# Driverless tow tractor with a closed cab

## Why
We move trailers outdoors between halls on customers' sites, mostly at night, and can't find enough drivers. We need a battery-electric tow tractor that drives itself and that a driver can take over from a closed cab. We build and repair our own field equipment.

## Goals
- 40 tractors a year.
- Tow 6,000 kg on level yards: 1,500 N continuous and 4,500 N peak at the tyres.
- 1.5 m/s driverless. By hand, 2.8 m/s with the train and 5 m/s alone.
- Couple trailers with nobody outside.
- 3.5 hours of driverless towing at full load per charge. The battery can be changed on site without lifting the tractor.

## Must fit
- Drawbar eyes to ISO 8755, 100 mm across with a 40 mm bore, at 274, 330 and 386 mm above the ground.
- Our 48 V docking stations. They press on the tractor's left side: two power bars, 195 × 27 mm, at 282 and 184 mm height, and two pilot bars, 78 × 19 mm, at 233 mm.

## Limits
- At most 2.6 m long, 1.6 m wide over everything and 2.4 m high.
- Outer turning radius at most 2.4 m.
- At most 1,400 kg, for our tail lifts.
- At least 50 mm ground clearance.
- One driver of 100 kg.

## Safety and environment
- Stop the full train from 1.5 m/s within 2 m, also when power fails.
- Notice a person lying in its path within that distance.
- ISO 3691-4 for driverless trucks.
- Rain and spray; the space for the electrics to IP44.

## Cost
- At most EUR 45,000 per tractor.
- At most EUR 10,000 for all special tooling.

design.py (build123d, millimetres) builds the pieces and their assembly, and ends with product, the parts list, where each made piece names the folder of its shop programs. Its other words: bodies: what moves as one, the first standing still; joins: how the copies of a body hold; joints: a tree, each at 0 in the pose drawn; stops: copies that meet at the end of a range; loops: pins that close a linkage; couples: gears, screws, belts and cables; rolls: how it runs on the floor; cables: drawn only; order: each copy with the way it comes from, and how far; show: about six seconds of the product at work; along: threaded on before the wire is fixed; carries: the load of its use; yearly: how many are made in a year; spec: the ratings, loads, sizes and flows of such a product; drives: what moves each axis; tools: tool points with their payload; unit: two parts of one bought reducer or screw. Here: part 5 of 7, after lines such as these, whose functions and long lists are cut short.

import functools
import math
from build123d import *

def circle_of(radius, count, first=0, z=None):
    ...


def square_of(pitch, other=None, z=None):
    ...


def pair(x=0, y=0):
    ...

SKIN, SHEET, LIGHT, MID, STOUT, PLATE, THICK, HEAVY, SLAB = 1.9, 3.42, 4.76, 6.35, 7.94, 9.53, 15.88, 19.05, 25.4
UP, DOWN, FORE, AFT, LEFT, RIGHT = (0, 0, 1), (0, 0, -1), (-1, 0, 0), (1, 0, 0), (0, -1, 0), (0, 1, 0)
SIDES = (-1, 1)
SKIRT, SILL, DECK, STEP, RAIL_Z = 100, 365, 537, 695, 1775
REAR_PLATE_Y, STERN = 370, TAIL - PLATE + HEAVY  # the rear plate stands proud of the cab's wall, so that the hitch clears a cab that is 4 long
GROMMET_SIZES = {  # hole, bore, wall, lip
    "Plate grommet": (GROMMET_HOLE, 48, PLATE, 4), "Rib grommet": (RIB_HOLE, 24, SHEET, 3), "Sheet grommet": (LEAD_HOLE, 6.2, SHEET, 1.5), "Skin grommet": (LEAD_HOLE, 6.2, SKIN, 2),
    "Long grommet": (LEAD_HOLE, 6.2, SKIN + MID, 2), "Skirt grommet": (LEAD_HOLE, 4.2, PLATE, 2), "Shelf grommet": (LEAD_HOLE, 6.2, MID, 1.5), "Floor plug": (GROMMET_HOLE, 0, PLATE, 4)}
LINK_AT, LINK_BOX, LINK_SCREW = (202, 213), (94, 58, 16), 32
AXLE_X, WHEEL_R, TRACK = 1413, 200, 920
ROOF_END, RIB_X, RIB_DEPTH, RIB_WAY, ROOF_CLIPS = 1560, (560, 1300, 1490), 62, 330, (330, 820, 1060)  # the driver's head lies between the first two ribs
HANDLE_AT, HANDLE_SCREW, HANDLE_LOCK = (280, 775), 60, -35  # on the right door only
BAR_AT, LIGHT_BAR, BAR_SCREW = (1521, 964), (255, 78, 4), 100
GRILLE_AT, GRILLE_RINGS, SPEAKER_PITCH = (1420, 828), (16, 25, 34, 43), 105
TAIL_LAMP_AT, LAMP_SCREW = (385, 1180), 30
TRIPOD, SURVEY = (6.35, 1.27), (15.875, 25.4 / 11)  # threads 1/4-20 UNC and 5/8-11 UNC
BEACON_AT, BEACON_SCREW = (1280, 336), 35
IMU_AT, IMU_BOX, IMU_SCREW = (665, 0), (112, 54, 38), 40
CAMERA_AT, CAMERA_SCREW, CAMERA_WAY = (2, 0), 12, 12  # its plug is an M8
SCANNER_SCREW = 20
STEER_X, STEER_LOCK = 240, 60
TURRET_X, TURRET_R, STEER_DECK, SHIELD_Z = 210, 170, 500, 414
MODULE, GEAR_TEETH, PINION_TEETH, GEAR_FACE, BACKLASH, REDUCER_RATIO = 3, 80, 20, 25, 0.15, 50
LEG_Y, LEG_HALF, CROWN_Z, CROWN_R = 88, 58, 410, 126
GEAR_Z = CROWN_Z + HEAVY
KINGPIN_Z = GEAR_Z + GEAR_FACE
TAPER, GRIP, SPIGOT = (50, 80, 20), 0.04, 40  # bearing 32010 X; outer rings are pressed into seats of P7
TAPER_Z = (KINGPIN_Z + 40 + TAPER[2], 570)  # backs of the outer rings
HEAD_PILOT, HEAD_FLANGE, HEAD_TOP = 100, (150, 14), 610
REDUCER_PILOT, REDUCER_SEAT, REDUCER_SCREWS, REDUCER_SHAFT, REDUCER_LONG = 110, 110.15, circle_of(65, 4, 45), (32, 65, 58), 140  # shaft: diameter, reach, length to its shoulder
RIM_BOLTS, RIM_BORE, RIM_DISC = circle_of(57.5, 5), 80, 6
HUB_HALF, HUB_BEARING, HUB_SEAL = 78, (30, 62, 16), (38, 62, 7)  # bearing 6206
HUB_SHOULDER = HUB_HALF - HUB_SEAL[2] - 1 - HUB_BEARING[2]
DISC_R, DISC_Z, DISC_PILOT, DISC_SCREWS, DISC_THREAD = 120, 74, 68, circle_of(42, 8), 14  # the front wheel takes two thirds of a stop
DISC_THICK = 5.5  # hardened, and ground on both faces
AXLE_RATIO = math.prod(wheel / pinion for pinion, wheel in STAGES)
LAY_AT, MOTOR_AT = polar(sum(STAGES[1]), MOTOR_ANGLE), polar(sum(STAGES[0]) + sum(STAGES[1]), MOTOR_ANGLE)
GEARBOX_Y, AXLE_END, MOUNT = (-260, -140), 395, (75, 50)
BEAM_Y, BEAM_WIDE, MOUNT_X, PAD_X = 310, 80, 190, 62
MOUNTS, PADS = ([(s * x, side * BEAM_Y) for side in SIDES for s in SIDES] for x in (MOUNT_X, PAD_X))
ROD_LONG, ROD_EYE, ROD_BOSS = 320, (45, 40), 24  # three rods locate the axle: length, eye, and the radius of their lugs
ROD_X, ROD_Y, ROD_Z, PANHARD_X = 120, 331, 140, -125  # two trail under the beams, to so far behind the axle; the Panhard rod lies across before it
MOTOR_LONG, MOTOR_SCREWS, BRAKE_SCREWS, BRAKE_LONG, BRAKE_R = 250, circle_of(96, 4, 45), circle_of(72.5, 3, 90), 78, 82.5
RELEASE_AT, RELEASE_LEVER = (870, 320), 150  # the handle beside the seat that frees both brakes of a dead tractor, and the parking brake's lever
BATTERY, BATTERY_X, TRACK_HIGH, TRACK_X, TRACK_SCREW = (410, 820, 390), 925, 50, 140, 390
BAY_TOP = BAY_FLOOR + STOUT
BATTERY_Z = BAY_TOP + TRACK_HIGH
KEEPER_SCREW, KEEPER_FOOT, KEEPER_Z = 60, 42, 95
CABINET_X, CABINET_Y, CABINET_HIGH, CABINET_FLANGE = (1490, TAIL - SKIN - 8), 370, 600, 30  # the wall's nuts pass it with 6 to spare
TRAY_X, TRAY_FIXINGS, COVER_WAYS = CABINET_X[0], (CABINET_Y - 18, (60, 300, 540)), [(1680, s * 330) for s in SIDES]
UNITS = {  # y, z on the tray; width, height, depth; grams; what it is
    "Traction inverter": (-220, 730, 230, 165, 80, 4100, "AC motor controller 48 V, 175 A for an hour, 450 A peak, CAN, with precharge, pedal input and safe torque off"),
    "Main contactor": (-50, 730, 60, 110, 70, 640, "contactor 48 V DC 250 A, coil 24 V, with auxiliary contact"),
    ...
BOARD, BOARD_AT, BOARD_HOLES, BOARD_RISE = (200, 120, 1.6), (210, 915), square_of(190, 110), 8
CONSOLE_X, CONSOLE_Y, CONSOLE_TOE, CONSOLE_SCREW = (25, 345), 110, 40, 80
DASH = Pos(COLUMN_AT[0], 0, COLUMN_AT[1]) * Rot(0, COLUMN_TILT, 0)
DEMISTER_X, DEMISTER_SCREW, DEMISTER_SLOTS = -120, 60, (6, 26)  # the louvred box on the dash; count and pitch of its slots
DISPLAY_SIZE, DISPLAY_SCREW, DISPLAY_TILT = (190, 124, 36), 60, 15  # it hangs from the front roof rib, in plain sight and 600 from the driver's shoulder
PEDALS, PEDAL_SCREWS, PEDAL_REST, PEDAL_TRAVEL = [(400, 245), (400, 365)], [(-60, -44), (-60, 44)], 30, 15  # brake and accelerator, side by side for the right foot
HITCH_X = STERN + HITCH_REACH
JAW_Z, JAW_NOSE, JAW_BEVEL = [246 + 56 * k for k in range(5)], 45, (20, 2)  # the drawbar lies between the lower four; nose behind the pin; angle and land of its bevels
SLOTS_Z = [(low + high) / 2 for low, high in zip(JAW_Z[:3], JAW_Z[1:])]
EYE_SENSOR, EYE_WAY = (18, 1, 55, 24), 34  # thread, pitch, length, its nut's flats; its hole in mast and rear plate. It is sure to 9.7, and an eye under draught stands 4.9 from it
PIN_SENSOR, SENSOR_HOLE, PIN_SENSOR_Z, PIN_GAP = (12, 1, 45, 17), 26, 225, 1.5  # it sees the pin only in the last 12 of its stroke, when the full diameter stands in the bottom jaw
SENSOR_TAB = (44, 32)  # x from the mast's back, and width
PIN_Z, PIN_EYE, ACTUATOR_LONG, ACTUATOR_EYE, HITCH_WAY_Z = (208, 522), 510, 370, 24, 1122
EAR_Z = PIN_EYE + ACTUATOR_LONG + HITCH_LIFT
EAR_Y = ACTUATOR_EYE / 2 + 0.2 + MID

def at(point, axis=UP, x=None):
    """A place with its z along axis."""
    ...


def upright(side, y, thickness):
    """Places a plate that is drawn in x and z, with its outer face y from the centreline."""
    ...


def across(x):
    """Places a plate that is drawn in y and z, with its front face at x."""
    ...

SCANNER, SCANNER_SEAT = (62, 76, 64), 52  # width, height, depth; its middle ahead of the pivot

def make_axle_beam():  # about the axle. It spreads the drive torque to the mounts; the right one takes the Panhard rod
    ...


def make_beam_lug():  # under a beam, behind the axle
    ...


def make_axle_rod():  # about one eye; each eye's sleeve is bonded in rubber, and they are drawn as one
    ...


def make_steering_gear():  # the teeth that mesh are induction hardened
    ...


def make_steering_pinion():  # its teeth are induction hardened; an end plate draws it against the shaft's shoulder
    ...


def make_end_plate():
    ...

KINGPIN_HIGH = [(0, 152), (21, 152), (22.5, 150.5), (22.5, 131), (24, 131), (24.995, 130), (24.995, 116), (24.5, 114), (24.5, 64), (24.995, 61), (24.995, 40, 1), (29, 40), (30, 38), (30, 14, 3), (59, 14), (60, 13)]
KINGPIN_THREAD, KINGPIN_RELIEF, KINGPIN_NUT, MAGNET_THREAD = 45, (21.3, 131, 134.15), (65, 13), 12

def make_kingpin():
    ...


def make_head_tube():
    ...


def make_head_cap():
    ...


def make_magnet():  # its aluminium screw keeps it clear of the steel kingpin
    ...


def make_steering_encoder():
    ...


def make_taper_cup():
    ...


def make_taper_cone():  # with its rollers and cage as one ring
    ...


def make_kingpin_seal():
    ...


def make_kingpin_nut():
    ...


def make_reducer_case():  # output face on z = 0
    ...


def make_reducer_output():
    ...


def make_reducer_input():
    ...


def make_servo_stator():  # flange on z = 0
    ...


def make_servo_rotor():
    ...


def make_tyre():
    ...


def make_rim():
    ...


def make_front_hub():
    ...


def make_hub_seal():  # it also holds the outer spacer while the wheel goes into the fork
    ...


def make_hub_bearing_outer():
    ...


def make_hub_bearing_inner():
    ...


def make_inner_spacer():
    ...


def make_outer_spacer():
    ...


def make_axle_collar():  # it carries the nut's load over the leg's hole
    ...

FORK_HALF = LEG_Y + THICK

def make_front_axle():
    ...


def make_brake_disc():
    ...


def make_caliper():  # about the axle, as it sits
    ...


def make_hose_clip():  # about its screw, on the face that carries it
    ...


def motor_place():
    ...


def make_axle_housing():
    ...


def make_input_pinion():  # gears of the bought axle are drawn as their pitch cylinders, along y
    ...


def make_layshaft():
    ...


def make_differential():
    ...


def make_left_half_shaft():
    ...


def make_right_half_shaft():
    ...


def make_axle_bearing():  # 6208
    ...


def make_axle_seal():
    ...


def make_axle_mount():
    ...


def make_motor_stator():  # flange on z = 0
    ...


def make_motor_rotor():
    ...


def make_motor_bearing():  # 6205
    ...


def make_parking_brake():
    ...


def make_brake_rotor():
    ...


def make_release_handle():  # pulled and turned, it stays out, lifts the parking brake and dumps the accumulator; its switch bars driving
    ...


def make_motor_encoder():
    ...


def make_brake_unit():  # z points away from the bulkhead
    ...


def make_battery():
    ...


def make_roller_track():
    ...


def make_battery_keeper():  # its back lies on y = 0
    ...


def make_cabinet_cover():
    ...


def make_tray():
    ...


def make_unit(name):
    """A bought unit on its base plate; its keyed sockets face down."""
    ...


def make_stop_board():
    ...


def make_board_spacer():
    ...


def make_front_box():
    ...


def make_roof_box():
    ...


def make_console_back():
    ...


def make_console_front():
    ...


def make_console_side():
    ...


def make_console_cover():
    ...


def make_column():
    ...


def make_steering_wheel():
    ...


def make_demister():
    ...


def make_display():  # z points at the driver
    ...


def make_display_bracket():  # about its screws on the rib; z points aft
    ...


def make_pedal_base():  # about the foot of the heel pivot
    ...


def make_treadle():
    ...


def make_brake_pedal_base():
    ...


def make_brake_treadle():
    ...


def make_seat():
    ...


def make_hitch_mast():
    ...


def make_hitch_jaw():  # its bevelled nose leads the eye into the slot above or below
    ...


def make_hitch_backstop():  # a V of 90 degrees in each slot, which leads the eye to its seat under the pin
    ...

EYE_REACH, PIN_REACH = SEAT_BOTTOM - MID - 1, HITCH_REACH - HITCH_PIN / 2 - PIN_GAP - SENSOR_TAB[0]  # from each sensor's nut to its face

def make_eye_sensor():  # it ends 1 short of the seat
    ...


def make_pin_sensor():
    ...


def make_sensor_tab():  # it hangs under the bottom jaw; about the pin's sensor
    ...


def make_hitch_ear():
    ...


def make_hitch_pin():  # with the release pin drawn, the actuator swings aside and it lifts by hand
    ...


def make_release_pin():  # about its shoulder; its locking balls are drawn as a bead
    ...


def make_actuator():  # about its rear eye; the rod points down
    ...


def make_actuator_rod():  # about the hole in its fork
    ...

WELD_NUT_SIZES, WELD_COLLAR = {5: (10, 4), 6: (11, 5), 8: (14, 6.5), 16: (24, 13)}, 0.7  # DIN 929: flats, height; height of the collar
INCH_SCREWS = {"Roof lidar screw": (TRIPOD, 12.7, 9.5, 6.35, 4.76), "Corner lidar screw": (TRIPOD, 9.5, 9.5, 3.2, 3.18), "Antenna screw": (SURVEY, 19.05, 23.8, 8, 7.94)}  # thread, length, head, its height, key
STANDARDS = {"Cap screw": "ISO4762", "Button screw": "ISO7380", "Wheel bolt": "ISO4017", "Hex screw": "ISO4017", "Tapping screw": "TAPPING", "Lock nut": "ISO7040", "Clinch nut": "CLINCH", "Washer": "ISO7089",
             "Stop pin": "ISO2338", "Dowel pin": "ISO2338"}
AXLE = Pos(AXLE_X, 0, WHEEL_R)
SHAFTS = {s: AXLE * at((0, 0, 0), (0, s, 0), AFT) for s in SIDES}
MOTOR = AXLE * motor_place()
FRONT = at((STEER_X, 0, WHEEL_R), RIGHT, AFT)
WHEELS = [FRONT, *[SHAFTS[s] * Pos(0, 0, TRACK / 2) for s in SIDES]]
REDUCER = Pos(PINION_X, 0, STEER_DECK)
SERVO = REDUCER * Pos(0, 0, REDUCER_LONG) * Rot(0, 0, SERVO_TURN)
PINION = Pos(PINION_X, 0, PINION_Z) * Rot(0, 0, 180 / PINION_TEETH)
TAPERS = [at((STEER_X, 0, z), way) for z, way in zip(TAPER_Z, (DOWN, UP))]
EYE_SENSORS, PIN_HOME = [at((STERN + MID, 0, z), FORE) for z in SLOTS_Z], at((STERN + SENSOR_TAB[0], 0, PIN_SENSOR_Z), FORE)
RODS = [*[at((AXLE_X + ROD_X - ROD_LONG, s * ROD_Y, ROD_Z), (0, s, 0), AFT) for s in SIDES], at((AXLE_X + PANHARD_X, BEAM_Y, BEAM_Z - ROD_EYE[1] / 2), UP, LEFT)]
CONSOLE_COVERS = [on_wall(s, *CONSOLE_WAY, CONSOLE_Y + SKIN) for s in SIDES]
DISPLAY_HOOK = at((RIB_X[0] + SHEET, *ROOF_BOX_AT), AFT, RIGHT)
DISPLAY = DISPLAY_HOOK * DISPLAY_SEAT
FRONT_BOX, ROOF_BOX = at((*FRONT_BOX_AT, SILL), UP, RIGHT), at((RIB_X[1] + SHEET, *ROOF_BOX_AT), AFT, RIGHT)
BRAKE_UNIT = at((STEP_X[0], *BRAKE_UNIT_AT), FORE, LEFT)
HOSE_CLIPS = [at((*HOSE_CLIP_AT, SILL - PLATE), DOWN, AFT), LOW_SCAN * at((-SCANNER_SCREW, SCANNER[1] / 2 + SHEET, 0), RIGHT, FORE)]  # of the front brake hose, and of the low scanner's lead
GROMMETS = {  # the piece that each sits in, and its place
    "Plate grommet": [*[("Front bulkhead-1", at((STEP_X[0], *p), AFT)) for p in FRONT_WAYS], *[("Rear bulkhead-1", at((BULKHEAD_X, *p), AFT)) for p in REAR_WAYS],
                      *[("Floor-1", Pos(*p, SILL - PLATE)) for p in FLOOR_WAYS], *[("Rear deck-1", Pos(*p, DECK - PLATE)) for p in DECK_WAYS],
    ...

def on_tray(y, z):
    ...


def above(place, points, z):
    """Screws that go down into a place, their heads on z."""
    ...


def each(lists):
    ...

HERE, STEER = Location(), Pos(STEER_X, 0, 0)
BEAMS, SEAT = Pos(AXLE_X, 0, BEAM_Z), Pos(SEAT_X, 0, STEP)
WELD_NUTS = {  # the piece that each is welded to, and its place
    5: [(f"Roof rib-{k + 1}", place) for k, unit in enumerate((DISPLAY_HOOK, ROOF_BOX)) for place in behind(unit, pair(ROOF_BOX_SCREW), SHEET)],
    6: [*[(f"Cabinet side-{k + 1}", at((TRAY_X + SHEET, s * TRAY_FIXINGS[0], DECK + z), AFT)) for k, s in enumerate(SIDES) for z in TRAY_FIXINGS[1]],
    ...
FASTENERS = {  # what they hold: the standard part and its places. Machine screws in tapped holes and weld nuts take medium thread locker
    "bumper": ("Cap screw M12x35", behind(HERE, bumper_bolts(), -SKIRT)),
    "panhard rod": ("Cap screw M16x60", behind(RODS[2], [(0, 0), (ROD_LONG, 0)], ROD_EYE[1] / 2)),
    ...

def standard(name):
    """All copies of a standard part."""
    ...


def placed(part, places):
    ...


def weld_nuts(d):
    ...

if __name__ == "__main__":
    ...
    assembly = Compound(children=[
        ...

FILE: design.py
        Pos(STEER_X, 0, GEAR_Z) * make_steering_gear(),  # Steering gear-1
        Pos(STEER_X, 0, KINGPIN_Z) * make_kingpin(),  # Kingpin-1
        Pos(STEER_X, 0, STEER_DECK) * make_head_tube(),  # Head tube-1
        *placed(make_taper_cup(), TAPERS),  # Taper cup
        *placed(make_taper_cone(), TAPERS),  # Taper cone
        Pos(STEER_X, 0, STEER_DECK - 17) * make_kingpin_seal(),  # Kingpin seal-1
        Pos(STEER_X, 0, TAPER_Z[1] + TAPER[2]) * make_kingpin_nut(),  # Kingpin nut-1
        Pos(STEER_X, 0, KINGPIN_Z + KINGPIN_HIGH[0][1]) * make_magnet(),  # Magnet-1
        Pos(STEER_X, 0, HEAD_TOP) * make_head_cap(),  # Head cap-1
        Pos(STEER_X, 0, HEAD_TOP + 8) * make_steering_encoder(),  # Steering encoder-1
        PINION * make_steering_pinion(),  # Steering pinion-1
        PINION * Pos(0, 0, -MID) * make_end_plate(),  # End plate-1
        REDUCER * make_reducer_case(),  # Reducer case-1
        REDUCER * Rot(0, 0, 180 / PINION_TEETH) * make_reducer_output(),  # Reducer output-1
        REDUCER * make_reducer_input(),  # Reducer input-1
        SERVO * make_servo_stator(),  # Servo stator-1
        SERVO * make_servo_rotor(),  # Servo rotor-1
        *placed(make_tyre(), WHEELS),  # Tyre
        *placed(make_rim(), WHEELS),  # Rim
        FRONT * make_front_hub(),  # Front hub-1
        *placed(make_hub_bearing_outer(), [FRONT * Pos(0, 0, z) for z in (-HUB_SHOULDER - HUB_BEARING[2], HUB_SHOULDER)]),  # Hub bearing outer
        *placed(make_hub_bearing_inner(), [FRONT * Pos(0, 0, z) for z in (-HUB_SHOULDER - HUB_BEARING[2], HUB_SHOULDER)]),  # Hub bearing inner
        *placed(make_hub_seal(), [FRONT * at((0, 0, s * HUB_HALF), (0, 0, -s)) for s in SIDES]),  # Hub seal
        FRONT * Pos(0, 0, -HUB_SHOULDER) * make_inner_spacer(),  # Inner spacer-1
        *placed(make_outer_spacer(), [FRONT * Pos(0, 0, z) for z in (-LEG_Y, HUB_SHOULDER + HUB_BEARING[2])]),  # Outer spacer
        FRONT * make_front_axle(),  # Front axle-1
        FRONT * Pos(0, 0, FORK_HALF) * make_axle_collar(),  # Axle collar-1
        FRONT * Pos(0, 0, DISC_Z) * make_brake_disc(),  # Brake disc-1
        Pos(STEER_X, 0, WHEEL_R) * make_caliper(),  # Caliper-1
        *placed(make_hose_clip(), HOSE_CLIPS),  # Hose clip
        BRAKE_UNIT * make_brake_unit(),  # Brake unit-1

        AXLE * make_axle_housing(),  # Axle housing-1
        AXLE * at((MOTOR_AT[0], 0, MOTOR_AT[1]), RIGHT, AFT) * make_input_pinion(),  # Input pinion-1
        AXLE * at((LAY_AT[0], 0, LAY_AT[1]), RIGHT) * make_layshaft(),  # Layshaft-1
        SHAFTS[1] * make_differential(),  # Differential-1
        SHAFTS[-1] * make_left_half_shaft(),  # Left half shaft-1
        SHAFTS[1] * make_right_half_shaft(),  # Right half shaft-1
        *placed(make_axle_bearing(), [SHAFTS[s] * Pos(0, 0, AXLE_END - 28) for s in SIDES]),  # Axle bearing
        *placed(make_axle_seal(), [SHAFTS[s] * Pos(0, 0, AXLE_END - 9) for s in SIDES]),  # Axle seal
        *placed(make_axle_beam(), above(BEAMS, pair(y=BEAM_Y), 0)),  # Axle beam
        *placed(make_axle_mount(), above(BEAMS, MOUNTS, HEAVY)),  # Axle mount
        *placed(make_beam_lug(), [upright(s, ROD_Y - ROD_EYE[1] / 2, HEAVY) * Pos(AXLE_X + ROD_X, ROD_Z) for s in SIDES]),  # Beam lug
        *placed(make_axle_rod(), RODS),  # Axle rod
        MOTOR * make_motor_stator(),  # Motor stator-1
        MOTOR * make_motor_rotor(),  # Motor rotor-1
        *placed(make_motor_bearing(), [MOTOR * Pos(0, 0, z) for z in (5, MOTOR_LONG - 20)]),  # Motor bearing
        MOTOR * Pos(0, 0, MOTOR_LONG) * make_parking_brake(),  # Parking brake-1
        MOTOR * Pos(0, 0, MOTOR_LONG) * make_brake_rotor(),  # Brake rotor-1
        MOTOR * Pos(0, 0, MOTOR_LONG + BRAKE_LONG) * make_motor_encoder(),  # Motor encoder-1
        Pos(*RELEASE_AT, STEP) * make_release_handle(),  # Release handle-1

        Pos(BATTERY_X, 0, BATTERY_Z) * make_battery(),  # Battery-1
        *placed(make_roller_track(), [Pos(BATTERY_X + s * TRACK_X, 0, BAY_TOP) for s in SIDES]),  # Roller track
        *placed(make_battery_keeper(), [Pos(BATTERY_X, s * BATTERY[1] / 2, BAY_TOP) * Rot(0, 0, 90 - 90 * s) for s in SIDES]),  # Battery keeper
        across(TRAY_X - MID) * make_tray(),  # Tray-1
        Pos(0, 0, DECK + CABINET_HIGH) * make_cabinet_cover(),  # Cabinet cover-1
        on_tray(*UNITS["Traction inverter"][:2]) * make_unit("Traction inverter"),  # Traction inverter-1
        on_tray(*UNITS["Main contactor"][:2]) * make_unit("Main contactor"),  # Main contactor-1
        on_tray(*UNITS["Main fuse"][:2]) * make_unit("Main fuse"),  # Main fuse-1
        on_tray(*UNITS["Charge contactor"][:2]) * make_unit("Charge contactor"),  # Charge contactor-1
        on_tray(*UNITS["Converter"][:2]) * make_unit("Converter"),  # Converter-1
        on_tray(*UNITS["Steering drive"][:2]) * make_unit("Steering drive"),  # Steering drive-1
        on_tray(*UNITS["Safety controller"][:2]) * make_unit("Safety controller"),  # Safety controller-1

        on_tray(*UNITS["Body controller"][:2]) * make_unit("Body controller"),  # Body controller-1
        on_tray(*UNITS["Brake buffer"][:2]) * make_unit("Brake buffer"),  # Brake buffer-1
        on_tray(*UNITS["Satellite receiver"][:2]) * make_unit("Satellite receiver"),  # Satellite receiver-1
        on_tray(*UNITS["Navigation computer"][:2]) * make_unit("Navigation computer"),  # Navigation computer-1
        on_tray(*UNITS["Network switch"][:2]) * make_unit("Network switch"),  # Network switch-1
        on_tray(*BOARD_AT) * Pos(0, 0, BOARD_RISE) * make_stop_board(),  # Stop board-1
        *placed(make_board_spacer(), above(on_tray(*BOARD_AT), BOARD_HOLES, 0)),  # Board spacer
        FRONT_BOX * make_front_box(),  # Front box-1
        ROOF_BOX * make_roof_box(),  # Roof box-1
        HERE * make_console_back(),  # Console back-1
        HERE * make_console_front(),  # Console front-1
        *placed(make_console_side(), [upright(s, CONSOLE_Y + SKIN, SKIN) for s in SIDES]),  # Console side
        *placed(make_console_cover(), CONSOLE_COVERS),  # Console cover
        DASH * make_column(),  # Column-1
        DASH * make_steering_wheel(),  # Steering wheel-1
        DASH * Pos(DEMISTER_X, 0) * make_demister(),  # Demister-1
        DISPLAY_HOOK * make_display_bracket(),  # Display bracket-1
        DISPLAY * make_display(),  # Display-1
        Pos(*PEDALS[0], SILL) * make_brake_pedal_base(),  # Brake pedal base-1
        Pos(*PEDALS[0], SILL) * make_brake_treadle(),  # Brake treadle-1
        Pos(*PEDALS[1], SILL) * make_pedal_base(),  # Pedal base-1
        Pos(*PEDALS[1], SILL) * make_treadle(),  # Treadle-1
        SEAT * make_seat(),  # Seat-1
        Pos(STERN, 0, 0) * make_hitch_mast(),  # Hitch mast-1
        *placed(make_hitch_jaw(), [Pos(STERN, 0, z) for z in JAW_Z]),  # Hitch jaw
        *placed(make_hitch_backstop(), [Pos(STERN, 0, z) for z in SLOTS_Z]),  # Hitch backstop
        *placed(make_eye_sensor(), EYE_SENSORS),  # Eye sensor
        across(STERN + SENSOR_TAB[0]) * Pos(0, PIN_SENSOR_Z) * make_sensor_tab(),  # Sensor tab-1
        PIN_HOME * make_pin_sensor(),  # Pin sensor-1
        *placed(make_hitch_ear(), [upright(s, EAR_Y, MID) * Pos(STERN, EAR_Z) for s in SIDES]),  # Hitch ear
        Pos(HITCH_X, 0, PIN_Z[0]) * make_hitch_pin(),  # Hitch pin-1
        Pos(HITCH_X, 0, EAR_Z) * make_actuator(),  # Actuator-1
        Pos(HITCH_X, 0, PIN_EYE) * make_actuator_rod(),  # Actuator rod-1
        at((HITCH_X, -13, PIN_EYE), LEFT) * make_release_pin(),  # Release pin-1

        *weld_nuts(5),  # Weld nut M5
        *weld_nuts(6),  # Weld nut M6
        *weld_nuts(8),  # Weld nut M8
        *weld_nuts(16),  # Weld nut M16
        *standard("Cap screw M16x60"),  # Cap screw M16x60
        *standard("Cap screw M12x35"),  # Cap screw M12x35
        *standard("Cap screw M12x30"),  # Cap screw M12x30
        *standard("Cap screw M12x25"),  # Cap screw M12x25
        *standard("Cap screw M10x55"),  # Cap screw M10x55
        *standard("Cap screw M10x50"),  # Cap screw M10x50
        *standard("Cap screw M10x30"),  # Cap screw M10x30
        *standard("Cap screw M10x25"),  # Cap screw M10x25
        *standard("Cap screw M8x90"),  # Cap screw M8x90
        *standard("Cap screw M8x25"),  # Cap screw M8x25
        *standard("Cap screw M8x20"),  # Cap screw M8x20
        *standard("Cap screw M8x16"),  # Cap screw M8x16
        *standard("Cap screw M8x12"),  # Cap screw M8x12
        *standard("Cap screw M6x55"),  # Cap screw M6x55
        *standard("Cap screw M6x25"),  # Cap screw M6x25
        *standard("Cap screw M6x16"),  # Cap screw M6x16
        *standard("Cap screw M6x12"),  # Cap screw M6x12
        *standard("Cap screw M5x30"),  # Cap screw M5x30
        *standard("Cap screw M5x20"),  # Cap screw M5x20
        *standard("Cap screw M5x16"),  # Cap screw M5x16
        *standard("Cap screw M5x12"),  # Cap screw M5x12
        *standard("Cap screw M5x10"),  # Cap screw M5x10
        *standard("Cap screw M4x12"),  # Cap screw M4x12
        *standard("Cap screw M4x10"),  # Cap screw M4x10
        *standard("Cap screw M3x16"),  # Cap screw M3x16
        *standard("Button screw M8x16"),  # Button screw M8x16
        *standard("Button screw M6x45"),  # Button screw M6x45
        *standard("Button screw M6x16"),  # Button screw M6x16
        *standard("Button screw M6x12"),  # Button screw M6x12
        *standard("Button screw M6x8"),  # Button screw M6x8
        *standard("Button screw M5x12"),  # Button screw M5x12
        *standard("Button screw M5x10"),  # Button screw M5x10
        *standard("Button screw M5x8"),  # Button screw M5x8
        *standard("Button screw M4x16"),  # Button screw M4x16
        *standard("Button screw M4x8"),  # Button screw M4x8
        *standard("Button screw M4x6"),  # Button screw M4x6
        *standard("Wheel bolt M12x20"),  # Wheel bolt M12x20
        *standard("Hex screw M12x30"),  # Hex screw M12x30
        *standard("Tapping screw 4.2x13"),  # Tapping screw 4.2x13
        *standard("Roof lidar screw"),  # Roof lidar screw
        *standard("Corner lidar screw"),  # Corner lidar screw
        *standard("Antenna screw"),  # Antenna screw
        *standard("Lock nut M6"),  # Lock nut M6
        *standard("Lock nut M10"),  # Lock nut M10
        *standard("Lock nut M12"),  # Lock nut M12
        *standard("Lock nut M20"),  # Lock nut M20
        *standard("Clinch nut M5"),  # Clinch nut M5
        *standard("Washer M5"),  # Washer M5
        *standard("Washer M6"),  # Washer M6
        *standard("Foot washer"),  # Foot washer
        *standard("Keeper washer"),  # Keeper washer
        *standard("Stop pin 20x45"),  # Stop pin 20x45
        *standard("Dowel pin 4x8"),  # Dowel pin 4x8
        *standard("Diamond pin"),  # Diamond pin
    ])


# ================================================================ product
ORANGE, BLACK, ZINC = "#ea711f paint", "#2a2a2a paint", "zinc steel"
S235, S355, DC01 = "mild steel S235", "structural steel S355", "steel DC01"
MADE = {
    (S235, BLACK): ["Left side plate", "Right side plate", "Apron", "Front bulkhead", "Rear bulkhead", "Bay floor", "Axle channel", "Rear plate", "Rear deck", "Hood", "Floor",
                    "Turret", "Gear shield", "Steering deck", "Steering stop", "Battery guide", "Bumper lug", "Cabinet side", "Cover band", "Cover rim", "Cover face", "Door stop", "Bumper", "Battery door", "Mirror foot", "Mirror arm",
                    "Arch front", "Arch back", "Arch flank", "Arch soffit", "Arch top", "Arch foot", "Lidar pad", "Antenna stand", "Guard floor", "Guard hood", "Left guard wall",
                    "Right guard wall", "Guard back", "Scanner fork", "Battery keeper", "Cabinet cover", "Console back", "Console front", "Console side",
                    "Cable hanger", "Stop bracket", "Scanner shelf", "Scanner hanger", "Console cover", "Display bracket", "Sensor tab"],
    (S355, BLACK): ["Fork crown", "Fork leg", "Axle beam", "Beam lug", "Bulkhead lug", "Panhard lug", "Hitch mast", "Hitch jaw", "Hitch backstop", "Hitch ear"],
    (DC01, ORANGE): ["Roof", "Nose", "Rear wall", "Quarter panel", "Left door skin", "Right door skin", "Hatch"],
    (S235, ORANGE): ["Roof rib", "Roof rail", "Rear pillar", "Front pillar", "Door post", "Pillar foot", "Post foot", "Stop cup", "Hinge lug", "Keeper pad", "Front stile", "Rear stile",
                     "Step stile", "Sill rail", "Waist rail", "Top rail", "Rail sleeve", "Latch pad", "Stay boss", "Nose doubler"],
    (S355, ORANGE): ["Hinge arm"],
    ("alloy steel 42CrMo4", "blackened steel"): ["Kingpin", "Steering gear", "Steering pinion", "Front axle"],
    ("alloy steel 42CrMo4", ZINC): ["Hitch pin"],
    (S355, ZINC): ["Head tube", "Front hub", "Inner spacer", "Outer spacer", "Axle collar", "End plate", "Keeper"],
    (S235, ZINC): ["Post shim"],
    ("stainless steel 420", "stainless steel"): ["Brake disc"],
    ("aluminium 6061-T6", "aluminium"): ["Head cap"],
    ("aluminium 5052-H32", "aluminium"): ["Tray"],
    ("phenolic laminate", "#35b535 plastic"): ["Charge plate"],
    ("brass C360", "brass"): ["Long bar", "Short bar"],
    ("PA12", "#303030 plastic"): ["Scanner plinth", "Scanner cage"],
    ("rubber EPDM", "black rubber"): ["Floor mat", "Pedal mat", "Hatch gasket"],
    ("rubber NBR", "black rubber"): ["Crown wiper"],
    ("FR4", "green"): ["Stop board"],
}


def thread(d, start, way, depth, pitch=None, male=False):
    start = Vector(*start)
    return {"male": male, "d": d, "pitch": pitch or {3: 0.5, 4: 0.7, 5: 0.8, 6: 1, 8: 1.25, 10: 1.5, 12: 1.75, 16: 2, 20: 2.5}[d], "from": list(start), "to": list(start + Vector(way) * depth)}


def tapped(d, points, depth, z=0, way=UP):
    return [thread(d, (*p, z)[:3], way, depth) for p in points]


def bought(name, material, finish, grams, threads=None):
    return {"bought": name, "material": material, "finish": finish, "grams": grams, **({"threads": threads} if threads else {})}


TRANSAXLE = f"transaxle gearbox {AXLE_RATIO:g}:1 with differential and wet disc brake, 900 N m"
TRACTION = "AC induction motor 48 V 4.5 kW, 16 N m rated, 48 N m peak, 5000 rpm"
PLANETARY = "planetary reducer 50:1 with clamp hub, frame 115, keyed shaft 32 x 58 with M12 end thread, 6.7 kN radial, 330 N m rated, 5 arcmin"
SERVO_MOTOR = "servo motor 48 V 750 W, 2.4 N m, 3000 rpm, frame 80, with encoder"
SOLID_WHEEL = "wheel 4.00-8, solid rubber tyre on a split steel rim, 5 holes, 950 kg"
LIFTER = "self-locking electric linear actuator 24 V 7 A, 1500 N, 30 mm/s, stroke 200, IP66, with end switches and fork end"
PARKING = "enclosed spring-applied brake of size 14, set to 45 N m, 30 kJ a stop, 165 x 78, 24 V 50 W, IP65, with release lever, keyed bore 25, balanced for 5000 rpm"
BAY_HINGE, BAY_LOCK = "stainless surface hinge 42 x 40", "flush slam latch 82 x 65 with sprung bolt"
CAB_LOCK = "electric slam latch 24 V with sprung bolt, two Bowden inlets and door switch"
DOOR_STAY = "telescopic door stay, eyes 10, 305 shut, with hold-open detent and damped end stop"
TAPER_NAME, BALL_NAME = "taper roller bearing 32010 X, 50 x 80 x 20", "ball bearing 6206-2RS, 30 x 62 x 16"
HEADLAMP, BEACON = "LED headlamp 24 V 18 W IP67, with base gasket", "LED beacon 24 V 6 W IP65, with base gasket"
COLUMN, PEDAL = "steer-by-wire column 24 V with wheel, two angle sensors, friction brake and direction switch", "electronic floor pedal with return spring and two sensors"
BRAKE_PEDAL, GLAZING = "floor brake pedal with tandem master cylinder, return spring and sensor", "polyurethane glazing adhesive, laid as a bead 15 x 3"
STOP, MODE_KEY = "emergency stop button 22 mm, twist release, with two break contacts 24 V 3 A", "key selector switch 22 mm, off, manual, automatic, with contacts 48 V 5 A"
DARK, STEEL, TINT = "#262626 plastic", "steel", "#5a5a5e clear glass"
BOUGHT = {
    **{name: bought(f"{kind} for a {hole} hole in {wall:g} plate", "rubber EPDM", "black rubber", grams) for (name, (hole, _, wall, _)), (kind, grams) in zip(GROMMET_SIZES.items(), [
        ("membrane cable grommet IP65", 22), ("rubber grommet", 5), ("split rubber grommet", 3), ("split rubber grommet", 2.5), ("split rubber grommet", 5), ("split rubber grommet", 5), ("split rubber grommet", 4),
        ("blind rubber plug", 55)])},
    **{f"Weld nut M{d}": bought(f"hexagon weld nut DIN 929 M{d}", STEEL, STEEL, grams, tapped(d, [(0, 0)], WELD_NUT_SIZES[d][1] + WELD_COLLAR, -WELD_COLLAR)) for d, grams in ((5, 2), (6, 3), (8, 6), (16, 29))},
    "Bar post": bought("copper spacer sleeve 5.3 x 10 x 22", "copper", "copper", 11),
    "Cable lug": bought("tubular cable lug 10 mm2 M5, tinned", "copper", "tin", 5),
    **{name: bought(kind, STEEL, ZINC, grams, [thread(d, (0, 0, 0), DOWN, length, pitch, True)]) for (name, ((d, pitch), length, *_)), (kind, grams) in zip(INCH_SCREWS.items(), [
        ("socket cap screw 1/4-20 UNC x 1/2", 6), ("low-head socket screw 1/4-20 UNC x 3/8", 4), ("low-head socket screw 5/8-11 UNC x 3/4", 52)])},
    "Foot washer": bought("hardened washer DIN 6340 10.5 x 28 x 4", STEEL, "blackened steel", 16),
    "Keeper washer": bought("hardened washer DIN 6340 6.4 x 17 x 3", STEEL, "blackened steel", 4.6),
    "Cab pin": bought("spring pin ISO 8752 14 x 28", "spring steel", "blackened steel", 21),
    "Diamond pin": bought("diamond locating pin, press-fit shank 4 m6 x 3, head 3.95 x 5 with lands of 0.8, hardened stainless", "stainless steel 440C", "stainless steel", 0.6),
    "Grease nipple": bought("grease nipple DIN 71412 A M6", STEEL, ZINC, 3, [thread(6, (0, 0, 0), DOWN, 5.5, male=True)]),
    "Roof clip": bought("adhesive cable clip for a bundle of 24", "PA6", DARK, 6),
    "Edge strip": bought("aluminium edge profile 19 x 8 with two cable grooves, by the metre", "aluminium", "aluminium", 50),
    **{f"{pane} bead": bought(GLAZING, "polyurethane rubber", "black rubber", grams) for pane, grams in (("Windscreen", 150), ("Quarter", 95), ("Rear", 90), ("Door", 125))},
    "Filter fan": bought("filter fan 204 x 204, 90 deep, 24 V 12 W, 105 m3/h, IP54", "ABS V0", DARK, 900),
    "Outlet filter": bought("outlet filter 204 x 204, IP54", "ABS V0", DARK, 260),
    "Door seal": bought("hollow door seal 12 x 12, adhesive back, by the metre", "EPDM foam rubber", "black rubber", 220),
    "Seam seal": bought("lip seal 20 x 5, adhesive back, by the metre", "rubber EPDM", "black rubber", 100),
    "Door handle": bought("outside door handle 148 with push-button lock and gasket", "PA6-GF30", DARK, 190, tapped(5, pair(HANDLE_SCREW), 10)),
    "Stay tube": bought(DOOR_STAY, STEEL, ZINC, 240),
    "Stay rod": bought(DOOR_STAY, STEEL, "chrome", 160),
    "Contact strip": bought("safety edge 28 x 22, two chambers, 8k2 monitored, adhesive back", "rubber EPDM", "black rubber", 560),
    "Hinge frame leaf": bought(BAY_HINGE, "stainless steel 304", "chrome", 24),
    "Hinge door leaf": bought(BAY_HINGE, "stainless steel 304", "chrome", 18),
    "Flush latch": bought(BAY_LOCK, "zinc", "chrome", 220),
    "Flush latch bolt": bought(BAY_LOCK, "zinc", "chrome", 32),
    "Optical link": bought("infrared docking transceiver 24 V 2 W IP67", "PC", DARK, 110, tapped(5, pair(LINK_SCREW), 10)),
    "Marker lamp": bought("LED side marker lamp 24 V 1 W IP67", "PC", "#c4ecf4 plastic", 35),
    "Windscreen": bought("curved laminated glass 5 mm, tinted", "glass", TINT, 7700),
    "Quarter glass": bought("toughened glass 5 mm, tinted, quarter window", "glass", TINT, 2900),
    "Rear glass": bought("toughened glass 5 mm, tinted, rear window", "glass", TINT, 2500),
    "Door glass": bought("toughened glass 5 mm, tinted, door window", "glass", TINT, 5150),
    "Hinge bush": bought("flanged plain bush 10 x 12 x 15", "acetal (POM)", "grey plastic", 1),
    "Hinge pin": bought("hexagon socket shoulder screw ISO 7379 10 x 16, M8", "stainless steel 304", "stainless steel", 25, [thread(8, (0, 0, 0), DOWN, 13, male=True)]),
    "Door latch": bought(CAB_LOCK, "zinc", DARK, 260),
    "Door latch bolt": bought(CAB_LOCK, STEEL, ZINC, 40),
    "Inside handle": bought("inside door lever for a Bowden cable", "zinc", DARK, 190),
    "Mirror": bought("truck mirror head 280 x 146 with clamp for a 16 arm", "ASA", "#2c2c2c plastic", 650),
    "Stop button": bought(STOP, "PA6", "#a8161c plastic", 38, [thread(22, (0, 0, 0), DOWN, 12, 1.5, True)]),
    "Key switch": bought(MODE_KEY, "zinc", "chrome", 60, [thread(22, (0, 0, 0), DOWN, 12, 1.5, True)]),
    **{name: bought(unit, "PA6 V0", DARK, 34, [thread(22, (0, 0, 0), DOWN, 11, 1.5)]) for name, unit in (("Stop contacts", STOP), ("Key contacts", MODE_KEY))},
    "Headlamp": bought(HEADLAMP, "aluminium A380", BLACK, 380, tapped(5, pair(y=LAMP_SCREW), 10)),
    "Headlamp lens": bought(HEADLAMP, "PC", "#eefcfc plastic", 40),
    "Tail lamp": bought("LED tail and brake lamp 24 V 3 W IP67", "PC", "#4a1416 plastic", 150, tapped(5, pair(y=LAMP_SCREW), 10)),
    "Radio antenna": bought("5G and Wi-Fi dome antenna 96 x 45 IP67, with base gasket", "ASA", DARK, 220, tapped(5, pair(y=LAMP_SCREW), 10)),
    "Light bar": bought("LED three-colour status bar 24 V 4 W IP67", "PC", DARK, 150, tapped(5, pair(BAR_SCREW), 6.8)),
    "Speaker": bought("weatherproof voice alarm speaker 120 x 120, 24 V 10 W", "ABS", DARK, 420, tapped(4, square_of(SPEAKER_PITCH), 6)),
    "Lidar": bought("3D lidar, 16 lines, 24 V 10 W, Ethernet, IP67", "aluminium", "#2f6ea6 paint", 870, [thread(TRIPOD[0], (0, 0, 0), UP, 7.5, TRIPOD[1])]),
    "Antenna": bought("GNSS survey antenna 154 mm IP67", "ASA", "white plastic", 400, [thread(SURVEY[0], (0, 0, 0), UP, 18, SURVEY[1])]),
    "Beacon base": bought(BEACON, "ABS", DARK, 260, [*tapped(5, pair(y=BEACON_SCREW), 10), thread(88, (0, 0, 44), DOWN, 8, 2, True)]),
    "Beacon dome": bought(BEACON, "PC", "#7e1018 plastic", 80, [thread(88, (0, 0, 36), UP, 8, 2)]),
    "Inertial unit": bought("inertial measurement unit 24 V 3 W, CAN, IP67, with base gasket", "aluminium", BLACK, 330, tapped(5, pair(IMU_SCREW), 10)),
    "Camera": bought("monitoring camera on a swivel foot 24 V 4 W IP67, with base gasket", "aluminium", BLACK, 340, tapped(5, pair(y=CAMERA_SCREW), 10)),
    "Scanner": bought("2D safety laser scanner 24 V 4 W IP67, with OSSD outputs and switched fields to 3 m", "PC", "#27708f plastic", 250, tapped(4, [(s * SCANNER_SCREW, SCANNER[1] / 2, 0) for s in SIDES], 8, way=LEFT)),
    "Taper cup": bought(TAPER_NAME, "bearing steel 100Cr6", "ground steel", 115),
    "Taper cone": bought(TAPER_NAME, "bearing steel 100Cr6", "ground steel", 255),
    "Kingpin seal": bought("rotary shaft seal 60 x 80 x 8, type A", "rubber NBR", "black rubber", 26),
    "Kingpin nut": bought("self-locking bearing nut with nylon insert GUK 45 x 1.5", STEEL, ZINC, 150, [thread(KINGPIN_THREAD, (0, 0, 0), UP, KINGPIN_NUT[1], 1.5)]),
    "Magnet": bought("encoder magnet, diametric, in an aluminium screw M8 x 10", "aluminium", "aluminium", 5, [thread(8, (0, 0, 0), DOWN, 10, male=True)]),
    "Steering encoder": bought("absolute magnetic safety encoder 14 bit, two channels, 24 V", "aluminium", "aluminium", 60),
    "Reducer case": bought(PLANETARY, STEEL, "aluminium", 4700, tapped(5, circle_of(45, 4), 14, REDUCER_LONG, DOWN)),
    "Reducer output": bought(PLANETARY, STEEL, STEEL, 3900, tapped(12, [(0, 0)], 28, -REDUCER_SHAFT[1])),
    "Reducer input": bought(PLANETARY, STEEL, STEEL, 180),
    "Servo stator": bought(SERVO_MOTOR, "aluminium, iron and copper", BLACK, 1900),
    "Servo rotor": bought(SERVO_MOTOR, STEEL, STEEL, 1000),
    "Tyre": bought(SOLID_WHEEL, "rubber NR", "black rubber", 10800),
    "Rim": bought(SOLID_WHEEL, STEEL, "grey paint", 4300),
    "Hub bearing outer": bought(BALL_NAME, "bearing steel 100Cr6", "ground steel", 115),
    "Hub bearing inner": bought(BALL_NAME, "bearing steel 100Cr6", "ground steel", 85),
    "Hub seal": bought("rotary shaft seal 38 x 62 x 7, type A", "rubber NBR", "black rubber", 22),
    "Caliper": bought(f"floating hydraulic brake caliper with carrier, two pistons 32 side by side, 800 N m on a disc {2 * DISC_R} x {DISC_THICK}", STEEL, "red paint", 1600),
    "Hose clip": bought("rubber-lined P-clip DIN 3016, 6 x 9, M4", STEEL, ZINC, 3),
    "Brake unit": bought("two-circuit electro-hydraulic brake unit 24 V 150 W IP67, with push-through from the pedal, accumulator, a valve that brakes when its 24 V is off, "
                         "a set pressure limiter in each circuit, pressure switch, and a dump valve with lever for a Bowden cable", "aluminium", "aluminium", 4400),
    "Axle housing": bought(TRANSAXLE, "ductile iron", "dark grey paint", 38000, tapped(8, [tuple((motor_place() * Pos(*p)).position) for p in MOTOR_SCREWS], 15, way=LEFT)),
    "Input pinion": bought(TRANSAXLE, STEEL, STEEL, 450),
    "Layshaft": bought(TRANSAXLE, STEEL, STEEL, 2900),
    "Differential": bought(TRANSAXLE, STEEL, STEEL, 8300),
    "Left half shaft": bought(TRANSAXLE, STEEL, STEEL, 5700, tapped(12, RIM_BOLTS, 16, (TRACK - RIM_DISC) / 2, DOWN)),
    "Right half shaft": bought(TRANSAXLE, STEEL, STEEL, 8600, tapped(12, RIM_BOLTS, 16, (TRACK - RIM_DISC) / 2, DOWN)),
    "Axle bearing": bought(TRANSAXLE, "bearing steel 100Cr6", "ground steel", 370),
    "Axle seal": bought(TRANSAXLE, "rubber NBR", "black rubber", 35),
    "Axle mount": bought("rubber buffer mount 75 x 50 M12, stud 37 and tapped hole, 4 kN", "rubber NR", "black rubber", 450, [*tapped(12, [(0, 0)], 12), thread(12, (0, 0, MOUNT[1]), UP, 37, male=True)]),
    "Axle rod": bought("torque rod with two rubber-bushed eyes 45 x 40 for M16, 320 between centres, 15 kN", STEEL, BLACK, 1700),
    "Motor stator": bought(TRACTION, "aluminium, iron and copper", "aluminium", 20000, tapped(8, BRAKE_SCREWS, 16, MOTOR_LONG, DOWN)),
    "Motor rotor": bought(TRACTION, STEEL, STEEL, 8800),
    "Motor bearing": bought(TRACTION, "bearing steel 100Cr6", "ground steel", 130),
    "Parking brake": bought(PARKING, STEEL, ZINC, 6600, tapped(4, pair(32), 10, BRAKE_LONG, DOWN)),
    "Brake rotor": bought(PARKING, STEEL, "dark grey paint", 500),
    "Motor encoder": bought("incremental encoder, two separate channels, 24 V, bore 12, IP67", "aluminium", BLACK, 160),
    "Release handle": bought("twist-lock pull handle M16 for two Bowden cables, with switch", "zinc", "red paint", 260, [thread(16, (0, 0, 0), DOWN, 24, male=True)]),
    "Battery": bought("lithium iron phosphate battery 48 V 280 Ah in a steel case, with BMS, fuse, thermistors and plug", STEEL, "#2d4f7c paint", 150000,
                      each(tapped(8, [(s * KEEPER_SCREW, side * BATTERY[1] / 2, KEEPER_Z - TRACK_HIGH) for s in SIDES], 16, way=(0, -side, 0)) for side in SIDES)),
    "Roller track": bought("roller track 60 x 50 x 810, six rollers", STEEL, ZINC, 3900),
    **{name: bought(unit[6], "aluminium" if unit[2] > 100 else "PBT-GF30 V0", "aluminium" if unit[2] > 100 else DARK, unit[5]) for name, unit in UNITS.items()},
    "Board spacer": bought("spacer sleeve 3.2 x 6 x 8", "PA6", "white plastic", 0.2),
    "Front box": bought("distribution box 24 V with CAN inputs, outputs and Ethernet switch, IP67", "PBT-GF30 V0", DARK, 480),
    "Roof box": bought("distribution box 24 V with CAN outputs, Ethernet switch and antenna feed-throughs", "PBT-GF30 V0", DARK, 420),
    "Column": bought(COLUMN, "aluminium", BLACK, 2300),
    "Steering wheel": bought(COLUMN, "TPU", DARK, 1300),
    "Display": bought("7 inch touch display 24 V 8 W for a bracket", "ABS", DARK, 650, tapped(5, pair(DISPLAY_SCREW), 10)),
    "Demister": bought("windscreen demisting blower 24 V 20 W in a louvred dash housing", "ABS", DARK, 600, tapped(5, pair(y=DEMISTER_SCREW), 10)),
    "Pedal base": bought(PEDAL, "aluminium", BLACK, 620),
    "Treadle": bought(PEDAL, "PA6-GF30", DARK, 220),
    "Brake pedal base": bought(BRAKE_PEDAL, "aluminium", BLACK, 1250),
    "Brake treadle": bought(BRAKE_PEDAL, "aluminium", BLACK, 420),
    "Seat": bought("vinyl truck seat on slide rails of 150 travel, with seat switch and a lap belt with its switch", "vinyl on a steel pan", DARK, 11800),
    "Actuator": bought(LIFTER, "aluminium", "aluminium", 2900),
    "Actuator rod": bought(LIFTER, "stainless steel 304", "chrome", 700),
    "Release pin": bought("ball lock pin 10 x 26 with button", "stainless steel 304", "stainless steel", 70),
    **{name: bought(f"inductive sensor M{d} x {pitch}, flush, {span} mm, 24 V, IP67, with OSSD outputs and lock nut", "stainless steel 304", "stainless steel", grams, [thread(d, (0, 0, 0), DOWN, reach, pitch, True)])
       for name, (d, pitch, *_), span, reach, grams in (("Eye sensor", EYE_SENSOR, 12, EYE_REACH, 70), ("Pin sensor", PIN_SENSOR, 6, PIN_REACH, 30))},
}
pieces = {name: {"folder": name.lower().replace(" ", "_"), "material": material, "finish": finish} for (material, finish), names in MADE.items() for name in names}
pieces["Kingpin"]["threads"] = [thread(KINGPIN_THREAD, (0, 0, KINGPIN_HIGH[0][1]), DOWN, KINGPIN_HIGH[0][1] - KINGPIN_RELIEF[2], 1.5, True), *tapped(8, [(0, 0)], MAGNET_THREAD, KINGPIN_HIGH[0][1], DOWN)]
pieces.update(BOUGHT)
pieces.update({kind: {"bought": f"{STANDARDS[kind.rsplit(' ', 1)[0]]} {kind.rsplit(' ', 1)[1]}"} for kind, _ in FASTENERS.values() if kind not in BOUGHT})


def held(*uses):
    """The names of the standard parts that hold these things."""
    names, count = {}, {}
    for use, (kind, places) in FASTENERS.items():
        first = count.get(kind, 0)
        count[kind] = first + len(places)
        names[use] = [f"{kind}-{first + k + 1}" for k in range(len(places))]
    return each(names[use] for use in uses)


def nuts_on(host):
    return [f"Weld nut M{d}-{k + 1}" for d, seats in WELD_NUTS.items() for k, (plate, _) in enumerate(seats) if plate == host]


def some(name, first, last=None):
    return [f"{name}-{k}" for k in range(first, (last or first) + 1)]


def copy(k, *names):
    return [f"{name}-{k}" for name in names]


def way(place, direction=UP):
    return [round(v, 4) for v in (place * Pos(*direction)).position - place.position]


def put(copies, direction=None, travel=60, **more):
    return {"put": [copies] if isinstance(copies, str) else copies, **({"from": list(direction), "travel": travel} if direction else {}), **more}


def screw(*uses, travel=40, beyond=None):
    """Steps that drive these standard parts home, each along its own axis; beyond is their way out of a closed room."""
    steps = {}
    for use in uses:
        for name, place in zip(held(use), FASTENERS[use][1]):
            steps.setdefault((use, tuple(way(place))), []).append(name)
    return [put(names, path=[[travel * v for v in axis], beyond]) if beyond else put(names, axis, travel) for (use, axis), names in steps.items()]


def group(name, steps, direction=None, travel=60, **more):
    return [{"group": name, "steps": steps}, put("@" + name, direction, travel, **more)]


def with_nuts(host, *sides):
    """Steps that weld a plate's nuts on, from these sides, a size at a time."""
    sizes = [[nut for nut in nuts_on(host) if f"M{d}-" in nut] for d in WELD_NUTS]
    return [put(host), *[put(nuts, side, 15) for nuts, side in zip(filter(None, sizes), sides)]]


def joined(how, first, *others):
    return [[first, other, how] for other in others]


BOTH = ((1, -1, "left"), (2, 1, "right"))
DOOR_TUBES = ("Front stile", "Rear stile", "Step stile", "Sill rail", "Waist rail", "Top rail")
SIDE_PLATES, DOOR_SKINS = ("Left side plate-1", "Right side plate-1"), ("Left door skin-1", "Right door skin-1")
bodies = {
    "frame": ["Left side plate-1"],
    "fork": [*copy(1, "Fork crown", "Steering gear", "Kingpin", "Kingpin nut", "Magnet", "Front axle", "Axle collar", "Inner spacer", "Caliper"),
             *each(some(name, 1, 2) for name in ("Fork leg", "Taper cone", "Hub bearing inner", "Outer spacer")), *held("kingpin", "caliper", "axle nut", "gear pin")],
    "front wheel": [*copy(1, "Tyre", "Rim", "Front hub", "Brake disc"), *some("Hub bearing outer", 1, 2), *some("Hub seal", 1, 2), *held("front wheel", "disc")],
    "pinion": [*copy(1, "Steering pinion", "End plate", "Reducer output"), *held("pinion")],
    "servo rotor": copy(1, "Servo rotor", "Reducer input"),
    "left wheel": ["Tyre-2", "Rim-2", "Left half shaft-1", "Differential-1", *held("left wheel")],
    "right wheel": ["Tyre-3", "Rim-3", "Right half shaft-1", *held("right wheel")],
    "layshaft": ["Layshaft-1"],
    "motor rotor": copy(1, "Motor rotor", "Input pinion", "Brake rotor"),
    "hitch pin": copy(1, "Hitch pin", "Actuator rod", "Release pin"),
    "battery door": ["Battery door-1", "Flush latch-1", *some("Hinge door leaf", 1, 3), *held("door leaves", "flush latch")],
    "battery latch": ["Flush latch bolt-1"],
    **{f"{hand} door": [DOOR_SKINS[k - 1], *copy(k, *DOOR_TUBES, "Door bead", "Door glass", "Door seal", "Latch pad", "Door latch", "Inside handle", "Mirror foot", "Mirror arm", "Mirror"),
                        f"Latch pad-{k + 2}", f"Hinge lug-{k + 4}", f"Hinge pin-{2 * k + 4}",
                        *each(some(name, 2 * k - 1, 2 * k) for name in ("Rail sleeve", "Hinge arm", "Hinge bush")), *held(f"{hand} mirror", f"{hand} mirror nuts", f"{hand} latch", f"{hand} lever"),
                        *(["Door handle-1", *held("handle")] if s > 0 else [])] for k, s, hand in BOTH},
    **{f"{hand} stay {part}": copy(k, f"Stay {part}") for k, s, hand in BOTH for part in ("tube", "rod")},
    **{f"{hand} latch": copy(k, "Door latch bolt") for k, s, hand in BOTH},
    "steering wheel": ["Steering wheel-1"],
    "brake pedal": ["Brake treadle-1"],
    "drive pedal": ["Treadle-1"],
}

# Plate is MAG welded with fillets; cab sheet is stitch welded and its seams are sealed; glass is bonded with polyurethane.
# The fork's legs are welded on a mandrel through their axle holes, 0.5 wide; the axle's nut draws them in.
# The hinge lugs are welded at a trial fit, with the bare cab on its frame and each door clamped on gap pieces.
# The cab's lower edges, and screws through its roof and walls, are set in sealant.
joins = [
    *each(joined("weld", plate, *copy(1, "Bay floor", "Front bulkhead", "Rear bulkhead", "Rear plate", "Rear deck", "Hood", "Apron", "Floor")) for plate in SIDE_PLATES),
    *joined("weld", "Bay floor-1", "Front bulkhead-1", "Rear bulkhead-1", *some("Battery guide", 1, 2)), *joined("weld", "Hood-1", "Front bulkhead-1", "Rear deck-1"),
    *joined("weld", "Floor-1", "Apron-1", "Front bulkhead-1", "Turret-1"), *joined("weld", "Turret-1", "Gear shield-1", "Steering deck-1"), *joined("weld", "Apron-1", *some("Bumper lug", 1, 3)),
    *joined("weld", "Rear deck-1", "Rear plate-1", *some("Cabinet side", 1, 2)), *joined("weld", SIDE_PLATES[0], "Door stop-1"),
    *joined("weld", "Roof-1", *some("Roof rib", 1, 3), "Nose-1", "Rear wall-1"), *joined("weld", "Nose-1", "Nose doubler-1"), *joined("weld", "Steering deck-1", *some("Steering stop", 1, 2)),
    *joined("weld", "Floor-1", *some("Cable hanger", 1, 4)), *joined("weld", "Hood-1", *some("Cable hanger", 5, 7), *some("Stop bracket", 1, 2)), *joined("weld", "Cabinet cover-1", *some("Cabinet side", 1, 2)),
    *joined("weld", "Rear bulkhead-1", *some("Bulkhead lug", 1, 2), "Panhard lug-1"),
    *[[plate, f"Weld nut M{d}-{k + 1}", "weld"] for d, seats in WELD_NUTS.items() for k, (plate, _) in enumerate(seats)],
    *each([*joined("weld", f"Axle channel-{k}", "Rear bulkhead-1", "Rear plate-1", "Rear deck-1"), *joined("weld", f"Cover band-{k}", SIDE_PLATES[k - 1], f"Cover rim-{k}"),
           *joined("weld", f"Roof rail-{k}", "Roof-1", *some("Roof rib", 1, 2), *copy(k, "Rear pillar", "Front pillar", "Door post", "Quarter panel", "Stay boss")),
           *joined("weld", f"Rear pillar-{k}", "Roof-1", "Roof rib-3", "Rear wall-1", f"Quarter panel-{k}", f"Pillar foot-{k + 2}"),
           *joined("weld", f"Front pillar-{k}", "Nose-1", *copy(k, "Pillar foot", "Keeper pad")), *joined("weld", f"Axle beam-{k}", f"Beam lug-{k}"),
           *joined("weld", f"Door post-{k}", *copy(k, "Post foot", "Quarter panel"), *some("Hinge lug", 2 * k - 1, 2 * k)), *joined("weld", f"Quarter panel-{k}", f"Stop cup-{k}"),
           *joined("weld", DOOR_SKINS[k - 1], *copy(k, *DOOR_TUBES)), *joined("weld", f"Front stile-{k}", *copy(k, "Sill rail", "Waist rail", "Top rail")),
           *joined("weld", f"Rear stile-{k}", *copy(k, "Waist rail", "Top rail"), *some("Hinge arm", 2 * k - 1, 2 * k)), *joined("weld", f"Step stile-{k}", *copy(k, "Sill rail", "Waist rail")),
           *joined("weld", f"Top rail-{k}", *some("Rail sleeve", 2 * k - 1, 2 * k), f"Hinge lug-{k + 4}"), *joined("weld", f"Waist rail-{k}", f"Latch pad-{k}", f"Latch pad-{k + 2}"),
           *joined("weld", f"Mirror arm-{k}", f"Mirror foot-{k}"), *joined("clamp", f"Mirror-{k}", f"Mirror arm-{k}"),
           *joined("glue", DOOR_SKINS[k - 1], *copy(k, "Door bead", "Door seal")), *joined("glue", f"Quarter panel-{k}", *copy(k, "Quarter bead", "Seam seal")), *joined("glue", f"Marker lamp-{k}", SIDE_PLATES[k - 1]),
           *joined("glue", *copy(k, "Door bead", "Door glass")), *joined("glue", *copy(k, "Quarter bead", "Quarter glass")), *joined("glue", *copy(k, "Hatch", "Hatch gasket")),
           *joined("press", f"Hatch-{k}", *held(f"{hand} hatch nuts")), *joined("press", f"Cab pin-{k}", f"Pillar foot-{2 * k - 1}"), *joined("press", f"Hub seal-{k}", "Front hub-1"),
           *each(joined("weld", part, f"{hand.title()} guard wall-1", f"Guard back-{k}") for part in copy(k, "Guard floor", "Guard hood")),
           *each(joined("weld", cheek, *copy(k, "Arch flank", "Arch foot")) for cheek in ("Arch front-1", "Arch back-1")),
           *joined("weld", f"Console side-{k}", "Console back-1", "Console front-1"), *joined("press", f"Console side-{k}", *held(f"{hand} console nuts")), *joined("weld", f"Fork leg-{k}", "Fork crown-1"),
           *joined("press", f"Taper cup-{k}", "Head tube-1"), *joined("press", f"Hub bearing outer-{k}", "Front hub-1")] for k, s, hand in BOTH),
    *joined("weld", "Arch soffit-1", "Arch front-1", "Arch back-1"), *joined("weld", "Arch top-1", "Arch front-1", "Arch back-1", *some("Arch flank", 1, 2), "Lidar pad-1"),
    *joined("weld", "Hitch mast-1", *some("Hitch jaw", 1, 5), *some("Hitch backstop", 1, 3), *some("Hitch ear", 1, 2)), *joined("snap", "Release pin-1", "Actuator rod-1"),
    *joined("glue", "Windscreen bead-1", "Nose-1", "Windscreen-1"), *joined("glue", "Rear bead-1", "Rear wall-1", "Rear glass-1"), *joined("glue", "Contact strip-1", "Bumper-1"),
    *joined("glue", "Floor-1", "Floor mat-1", "Pedal mat-1"), *joined("weld", "Hitch jaw-1", "Sensor tab-1"),
    *joined("glue", "Crown wiper-1", "Gear shield-1"), *joined("glue", "Roof-1", *some("Roof clip", 1, len(ROOF_CLIPS))), *joined("press", "Rear wall-1", *held("wall nuts")),
    *joined("press", "Lidar pad-1", *held("roof dowel", "roof diamond")), *joined("press", "Guard floor-1", *held("corner dowel", "corner diamond")),
    *[[f"Hinge bush-{k}", f"Hinge arm-{k}", "press"] for k in range(1, 5)],
    *[[f"{name}-{k + 1}", plate, "snap"] for name, seats in GROMMETS.items() for k, (plate, _) in enumerate(seats)],
    *joined("press", "Kingpin seal-1", "Head tube-1"), *joined("press", "Steering gear-1", *held("gear pin")), *joined("clamp", "Reducer input-1", "Servo rotor-1"),
    *joined("press", "Motor rotor-1", "Input pinion-1"),
]


def hinge(name, on, moves, point, axis, **more):
    return {"name": name, "type": "hinge", "on": on, "moves": moves, "at": list(point), "axis": list(axis), **more}

def slide(name, on, point, axis, travel, **more):
    return {"name": name, "type": "slide", "on": on, "moves": name, "at": list(point), "axis": list(axis), "range": [0, travel], **more}


BAY_SWING, PEDAL_UNITS = 107, [copy(1, "Brake treadle", "Brake pedal base"), copy(1, "Treadle", "Pedal base")]
